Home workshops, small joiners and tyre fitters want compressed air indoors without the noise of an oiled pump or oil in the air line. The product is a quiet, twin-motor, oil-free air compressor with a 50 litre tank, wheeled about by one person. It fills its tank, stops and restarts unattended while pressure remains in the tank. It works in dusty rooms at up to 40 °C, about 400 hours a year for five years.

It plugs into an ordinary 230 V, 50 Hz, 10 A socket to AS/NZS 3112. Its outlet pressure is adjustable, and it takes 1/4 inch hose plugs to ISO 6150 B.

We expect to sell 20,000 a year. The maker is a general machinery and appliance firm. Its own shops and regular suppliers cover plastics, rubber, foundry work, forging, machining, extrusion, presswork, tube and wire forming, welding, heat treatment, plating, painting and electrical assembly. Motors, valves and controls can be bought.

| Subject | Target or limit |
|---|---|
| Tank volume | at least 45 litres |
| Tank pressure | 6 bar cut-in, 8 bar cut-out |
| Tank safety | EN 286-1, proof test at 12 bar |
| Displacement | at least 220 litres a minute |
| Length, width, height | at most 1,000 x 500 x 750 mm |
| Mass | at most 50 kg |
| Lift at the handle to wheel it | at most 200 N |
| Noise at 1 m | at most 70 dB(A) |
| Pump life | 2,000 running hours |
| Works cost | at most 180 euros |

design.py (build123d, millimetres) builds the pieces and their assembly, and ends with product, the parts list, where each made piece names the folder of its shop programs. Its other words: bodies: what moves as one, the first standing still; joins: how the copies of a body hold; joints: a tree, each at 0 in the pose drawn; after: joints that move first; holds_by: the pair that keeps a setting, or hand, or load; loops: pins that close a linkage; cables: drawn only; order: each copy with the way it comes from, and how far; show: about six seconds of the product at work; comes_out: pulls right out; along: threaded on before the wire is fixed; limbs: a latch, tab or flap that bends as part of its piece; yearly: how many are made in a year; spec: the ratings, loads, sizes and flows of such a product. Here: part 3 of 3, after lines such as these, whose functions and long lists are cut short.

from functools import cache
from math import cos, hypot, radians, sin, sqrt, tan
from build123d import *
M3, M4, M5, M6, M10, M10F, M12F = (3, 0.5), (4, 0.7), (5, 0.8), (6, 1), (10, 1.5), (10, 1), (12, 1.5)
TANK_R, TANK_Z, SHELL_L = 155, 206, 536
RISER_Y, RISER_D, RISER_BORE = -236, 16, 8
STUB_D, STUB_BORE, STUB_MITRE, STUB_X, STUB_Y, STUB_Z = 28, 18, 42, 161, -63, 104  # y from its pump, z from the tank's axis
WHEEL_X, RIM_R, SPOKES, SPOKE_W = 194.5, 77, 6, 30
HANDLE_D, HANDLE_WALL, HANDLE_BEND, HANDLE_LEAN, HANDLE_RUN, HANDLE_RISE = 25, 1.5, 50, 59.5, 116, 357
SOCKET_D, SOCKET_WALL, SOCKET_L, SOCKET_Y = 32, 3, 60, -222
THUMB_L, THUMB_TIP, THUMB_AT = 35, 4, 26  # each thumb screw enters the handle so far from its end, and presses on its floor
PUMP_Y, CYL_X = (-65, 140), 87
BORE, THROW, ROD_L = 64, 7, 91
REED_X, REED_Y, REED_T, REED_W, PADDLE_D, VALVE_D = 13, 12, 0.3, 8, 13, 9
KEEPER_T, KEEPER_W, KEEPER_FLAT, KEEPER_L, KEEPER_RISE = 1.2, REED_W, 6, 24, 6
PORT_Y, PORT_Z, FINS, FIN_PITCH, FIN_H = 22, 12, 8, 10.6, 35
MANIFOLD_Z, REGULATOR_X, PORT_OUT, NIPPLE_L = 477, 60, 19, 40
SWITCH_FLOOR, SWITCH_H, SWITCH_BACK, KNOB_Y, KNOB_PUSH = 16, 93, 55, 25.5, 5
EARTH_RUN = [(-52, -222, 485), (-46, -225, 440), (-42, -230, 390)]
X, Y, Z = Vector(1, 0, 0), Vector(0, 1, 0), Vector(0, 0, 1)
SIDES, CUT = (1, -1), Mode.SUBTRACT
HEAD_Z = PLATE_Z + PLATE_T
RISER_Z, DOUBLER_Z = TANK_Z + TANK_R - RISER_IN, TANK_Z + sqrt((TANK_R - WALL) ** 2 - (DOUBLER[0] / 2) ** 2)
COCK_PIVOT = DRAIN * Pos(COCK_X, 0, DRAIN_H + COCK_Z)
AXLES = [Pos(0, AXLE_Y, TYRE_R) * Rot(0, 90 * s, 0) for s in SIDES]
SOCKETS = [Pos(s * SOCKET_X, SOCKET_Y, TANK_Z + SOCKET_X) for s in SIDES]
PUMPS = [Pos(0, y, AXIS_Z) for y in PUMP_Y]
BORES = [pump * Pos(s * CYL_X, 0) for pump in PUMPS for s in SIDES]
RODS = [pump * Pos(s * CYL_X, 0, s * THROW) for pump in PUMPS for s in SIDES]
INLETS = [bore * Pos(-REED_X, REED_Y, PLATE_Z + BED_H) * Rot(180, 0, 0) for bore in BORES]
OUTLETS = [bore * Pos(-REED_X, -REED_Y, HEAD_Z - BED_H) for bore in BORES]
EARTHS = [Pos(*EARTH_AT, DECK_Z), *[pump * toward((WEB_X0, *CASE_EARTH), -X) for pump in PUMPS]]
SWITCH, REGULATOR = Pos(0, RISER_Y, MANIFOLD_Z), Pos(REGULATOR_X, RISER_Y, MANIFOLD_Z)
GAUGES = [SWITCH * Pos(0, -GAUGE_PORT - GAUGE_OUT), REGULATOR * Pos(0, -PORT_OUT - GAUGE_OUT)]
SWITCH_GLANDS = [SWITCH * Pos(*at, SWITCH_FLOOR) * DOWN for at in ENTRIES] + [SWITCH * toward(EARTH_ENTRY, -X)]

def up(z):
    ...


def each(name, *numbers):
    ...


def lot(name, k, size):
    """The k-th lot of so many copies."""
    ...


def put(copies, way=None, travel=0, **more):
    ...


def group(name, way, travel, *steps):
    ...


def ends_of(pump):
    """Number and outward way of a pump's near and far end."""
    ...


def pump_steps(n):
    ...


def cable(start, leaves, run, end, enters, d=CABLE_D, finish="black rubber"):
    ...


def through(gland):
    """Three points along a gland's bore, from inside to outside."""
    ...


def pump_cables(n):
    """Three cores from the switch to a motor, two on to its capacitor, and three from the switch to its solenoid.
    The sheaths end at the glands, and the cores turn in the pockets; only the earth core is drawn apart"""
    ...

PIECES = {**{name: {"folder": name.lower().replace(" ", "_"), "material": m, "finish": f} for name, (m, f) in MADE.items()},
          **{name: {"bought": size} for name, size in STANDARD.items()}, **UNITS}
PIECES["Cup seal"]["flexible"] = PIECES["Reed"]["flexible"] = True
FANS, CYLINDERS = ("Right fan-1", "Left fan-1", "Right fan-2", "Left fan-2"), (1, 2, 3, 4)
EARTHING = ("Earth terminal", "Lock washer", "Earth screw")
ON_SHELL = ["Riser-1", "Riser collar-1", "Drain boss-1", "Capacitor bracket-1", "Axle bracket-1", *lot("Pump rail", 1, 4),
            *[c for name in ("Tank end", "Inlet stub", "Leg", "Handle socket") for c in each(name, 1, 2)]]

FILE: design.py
product = {
    "name": "Twin-motor oil-free air compressor, 50 litres",
    "yearly": 20000,
    "pieces": PIECES,

    "bodies": {
        "frame": ["Tank shell-1"],  # with the pumps, although they sway on their rubber mounts
        **{f"shaft {n}": [f"Shaft-{n}", f"Rotor-{n}", *FANS[2 * n - 2:2 * n], *[c for name in (
            "Crank", "Crank key", "Circlip", "Set screw, thread lock", "Fan washer", "Fan clip", "Main bearing inner ring",
            "Rod bearing inner ring") for c in lot(name, n, 2)]] for n in (1, 2)},
        **{f"piston {k}": [f"{name}-{k}" for name in (
            "Piston rod", "Rod bearing outer ring", "Clamp screw, thread lock", "Clamp washer", "Cup seal", "Cup retainer",
            "Retainer screw, thread lock")] for k in CYLINDERS},
        **{f"wheel {n}": [f"Wheel-{n}", f"Tyre-{n}"] for n in (1, 2)},
        **{f"needle {n}": [f"Gauge needle-{n}"] for n in (1, 2)},
        **{f"thumb screw {n}": [f"Thumb screw-{n}"] for n in (1, 2)},
        "handle": ["Handle-1"], "switch knob": ["Switch knob-1"], "regulator knob": ["Regulator knob-1"], "drain lever": ["Drain lever-1"]},
    "joins": [
        *[[c, "Tank shell-1", "weld"] for c in ON_SHELL],
        *[[f"{a}-{n}", f"{b}-{n}", how] for n in (1, 2) for a, b, how in (
            ("End boss", "Tank end", "weld"), ("Weld nut", "Handle socket", "weld"), ("Tyre", "Wheel", "press"),
            ("Rotor", "Shaft", "press"), ("Motor shell", "Stator", "press"))],
        *[join for k in CYLINDERS for join in (
            ["Bridge plate-1", f"Pump rail-{k}", "weld"], [f"Main bearing inner ring-{k}", f"Shaft-{(k + 1) // 2}", "press"],
            [f"Sleeve-{k}", f"Cylinder block-{k}", "press"], [f"Rod bearing inner ring-{k}", f"Crank-{k}", "press"],
            [f"Piston rod-{k}", f"Rod bearing outer ring-{k}", "clamp"])],
        *[[f"Deck nut-{k}", "Bridge plate-1" if k in (3, 4) else "Capacitor bracket-1", "weld"] for k in range(1, 5)],
        ["Foam pad-1", "Capacitor bracket-1", "glue"], ["Foam pad-2", "Bridge plate-1", "glue"], ["Riser collar-1", "Riser-1", "weld"],
        ["Rear grip-1", "Tank end-2", "weld"], ["Label-1", "Tank end-1", "glue"], ["Cord clamp-1", "Mains cord-1", "clamp"]],

    "joints": [
        *[{"name": f"motor {n}", "type": "hinge", "on": "frame", "moves": f"shaft {n}", "at": p.position, "axis": X}
          for n, p in enumerate(PUMPS, 1)],
        *[{"name": f"big end {k}", "type": "hinge", "on": f"shaft {(k + 1) // 2}", "moves": f"piston {k}", "at": p.position, "axis": X}
          for k, p in enumerate(RODS, 1)],
        *[{"name": f"wheel {n}", "type": "hinge", "on": "frame", "moves": f"wheel {n}", "at": (p * up(WHEEL_X)).position, "axis": X}
          for n, p in enumerate(AXLES, 1)],  # they roll once the handle has lifted the feet
        *[{"name": name, "type": "hinge", "on": "frame", "moves": f"needle {n}", "at": GAUGES[n - 1].position, "axis": -Z,
           "range": [0, 270], "holds_by": "load"} for n, name in enumerate(("tank gauge", "outlet gauge"), 1)],
        {"name": "switch", "type": "slide", "on": "frame", "moves": "switch knob", "at": (SWITCH * Pos(0, KNOB_Y, SWITCH_H)).position,
         "axis": Z, "range": [-KNOB_PUSH, 0], "holds_by": ["Switch knob-1", "Pressure switch-1"]},
        {"name": "regulator", "type": "hinge", "on": "frame", "moves": "regulator knob", "at": REGULATOR.position, "axis": -Z,
         "range": [0, 8 * 360], "holds_by": ["Regulator knob-1", "Regulator-1"]},  # its pull to unlock is left off
        *[{"name": f"thumb screw {n}", "type": "screw", "on": "frame", "moves": f"thumb screw {n}", "at": (p * up(SOCKET_D / 2)).position,
           "axis": Z, "pitch": M6[1], "range": [0, THUMB_L * 360], "comes_out": True} for n, p in enumerate(SOCKETS, 1)],
        # Both thumb screws pin and clamp the handle; it leaves its sockets within their length, and then draws clear of the tank
        {"name": "handle", "type": "slide", "on": "frame", "moves": "handle", "at": SOCKETS[0].position, "axis": -Y, "range": [0, 200],
         "comes_out": True, "after": {f"thumb screw {n}": HANDLE_D * 360 for n in (1, 2)}, "holds_by": ["Thumb screw-1", "Handle-1"]},
        {"name": "drain", "type": "hinge", "on": "frame", "moves": "drain lever", "at": COCK_PIVOT.position,
         "axis": -Y, "range": [0, 90], "holds_by": ["Drain lever-1", "Drain cock-1"]}],
    # The coupler's sleeve, the safety valve's ring and the filter's drain move as sold, and have no joints
    "loops": [{"between": ["frame", f"piston {k}"], "type": "slot", "at": (p * up(ROD_L)).position, "axis": X, "along": Z}
              for k, p in enumerate(RODS, 1)],  # no pin in a slot: each piston rocks on its cup in the bore
    # Air bends the reeds along their length; a keeper stops each outlet reed, and only its own stiffness an inlet reed
    "limbs": [{"name": f"{side} reed {k}", "of": f"Reed-{k + first}", "box": [[KEEPER_FLAT, -PADDLE_D, -1], [3 * REED_X, PADDLE_D, 1]],
               "at": (p * Pos(KEEPER_FLAT, 0, REED_T / 2)).position, "axis": axis, "range": [0, KEEPER_RISE],
               "after": {f"motor {(k + 1) // 2}": 90 if (side == "inlet") == k % 2 else 270}}  # inlets going down, outlets going up
              for side, first, axis, places in (("inlet", 0, Y, INLETS), ("outlet", 4, -Y, OUTLETS)) for k, p in enumerate(places, 1)],
    "cables": [
        cable((SWITCH_GLANDS[4] * up(-8)).position, -X, [*through(SWITCH_GLANDS[4]), *EARTH_RUN],
              (EARTHS[0] * Pos(-4, 0, 2)).position, X, 4, "green plastic"),
        *pump_cables(0), *pump_cables(1)],
    "order": [
        put("Tank shell-1"), put("Riser-1", Z, 20), put("Riser collar-1", path=[Z * -20, Y * -70]),
        put("Drain boss-1", -Z, 20), put(each("Inlet stub", 1, 2), X, 70),
        # The bosses are tapped on the open shell and the loose ends, the seam is dressed flush under each rim, and all is washed.
        *[step for n, out in ((1, -Y), (2, Y)) for step in group(f"end {n}", out, 20, put(f"Tank end-{n}"), put(f"End boss-{n}", out, 20))],
        put(["Leg-1", "Leg-2", "Axle bracket-1"], -Z, 120), put("Rear grip-1", Y, 80),
        *[step for n in (1, 2) for step in group(f"socket {n}", Z, 60, put(f"Handle socket-{n}"), put(f"Weld nut-{n}", Z, 10))],
        *group("bracket", Z, 150, put("Capacitor bracket-1"), put(each("Deck nut", 1, 2), -Z, 45)), put(lot("Pump rail", 1, 4), Z, 150),
        *group("bridge", Z, 20, put("Bridge plate-1"), put(each("Deck nut", 3, 4), -Z, 10)),
        # The tank is now proof tested, powder coated and lined. Plugs, valves and fittings go in with thread sealant.
        put(["Tank plug-1", "Label-1"], -Y, 50), put("Tank plug-2", Y, 25), put(["Drain cock-1", "Drain lever-1"], -Z, 25),
        *[put(each(name, 1, 2), -Z, 50) for name in ("Foot", "Foot washer", "Foot bolt")],
        put(each("Foot nut", 1, 2), path=[Z * 12, Y * -200]),
        *[step for n, out in ends_of(1) for step in (
            *group(f"axle {n}", out, 40, put(f"Wheel-{n}"), put(f"Tyre-{n}", out, 60),
                   put(f"Axle bolt-{n}", out, 90), put(f"Axle washer-{n}", -out, 30)),
            put(f"Axle nut-{n}", path=[out * -20, Y * 200]))],
        # Valves and controls are built up on the bench, and screwed on while they still have room to swing.
        *[step for n in (1, 2) for step in group(f"inlet {n}", X, 25, put(f"Check valve-{n}"), put(f"Solenoid valve-{n}", Y, 15))],
        *group("controls", Z, 30,
               put(["Pressure switch-1", "Switch knob-1"]), put(lot("Cable gland", 2, 4), -Z, 45),
               put(["Cord clamp-1", "Fuse holder-1"], Y, 35), put(["Safety valve-1", "Cable gland-9"], -X, 25), put("Nipple-1", X, 25),
               put(["Regulator-1", "Regulator knob-1"], X, 25), put("Coupler-1", X, 25),
               put([*each("Gauge", 1, 2), *each("Gauge needle", 1, 2)], -Y, 25)),
        *[put(f"{name}-1", Z, 20) for name in EARTHING], put(each("Foam pad", 1, 2), Z, 20),
        *[step for n in (1, 2) for step in (
            {"group": f"capacitor {n}", "steps": [put(f"Capacitor cover-{n}"), put(f"Capacitor-{n}", -Z, 50)]},
            put(f"@capacitor {n}", path=[Z * 8, Y * 70]))],
        put(lot("Washer", 1, 4), Z, 70), put(lot("Capacitor screw, nylon patch", 1, 4), Z, 70),
        *pump_steps(1), *pump_steps(2),
        *[put(lot(name, 1, 8), -Z, 14) for name in ("Mount washer", "Mount nut")],
        put(each("Hose", 1, 2), in_place="threaded"),  # bent into place by hand, then both union nuts are screwed on
        put(each("Pump guard", 1, 2), Z, 150),
        *[put(copy, Y * s * out.X, 20) for n in (1, 2) for k, out in ends_of(n)  # an angled driver fits the 78 mm between the guards
          for copy, s in zip(lot("Guard screw, thread lock", k, 2), SIDES)],
        put("Mains cord-1", in_place="threaded"),
        put("Handle-1", -Y, 80), *[put(f"Thumb screw-{n}", path=[Z * 40, out * 120]) for n, out in ends_of(1)]],
    "spec": {
        "volts": 230, "watts": 1500, "rpm": 1380, "size": [890, 440, 650], "grams": 46200,
        "mates": [["Riser-1", "G1/4"], ["Drain boss-1", "G1/4"], ["Head-1", "G1/4"], ["Inlet stub-1", "G1/2"], ["End boss-1", "G1/2"]],
        "loads": [{"in": "Tank shell-1", "bar": 8.8},  # where the safety valve lifts
                  *[{"joint": f"motor {n}", "newton_metres": 11} for n in (1, 2)]],  # the peak at a crank
        "flows": [  # the poppets of check valve, regulator and coupler are not drawn, so these ways stand open
            {"of": "air", "bar": 8, "bore": 6, "in": (BORES[1] * Pos(0, -PORT_Y, HEAD_Z + PORT_Z)).position,
             "out": (0, PUMP_Y[0] + STUB_Y, TANK_Z + STUB_Z)},
            {"of": "air", "bar": 8, "bore": 6, "in": (0, RISER_Y, RISER_Z + 2), "out": (REGULATOR * Pos(PORT_OUT + 15, 0)).position}]},
    "show": [
        {"move": {"switch": -KNOB_PUSH}, "seconds": 0.3}, {"move": {"switch": 0}, "seconds": 0.4},
        {"move": {"motor 1": 1440, "motor 2": 1440, "tank gauge": 180}, "seconds": 3.5, "steady": True},
        {"move": {"regulator": 6 * 360, "outlet gauge": 135}, "seconds": 1.8}],
}
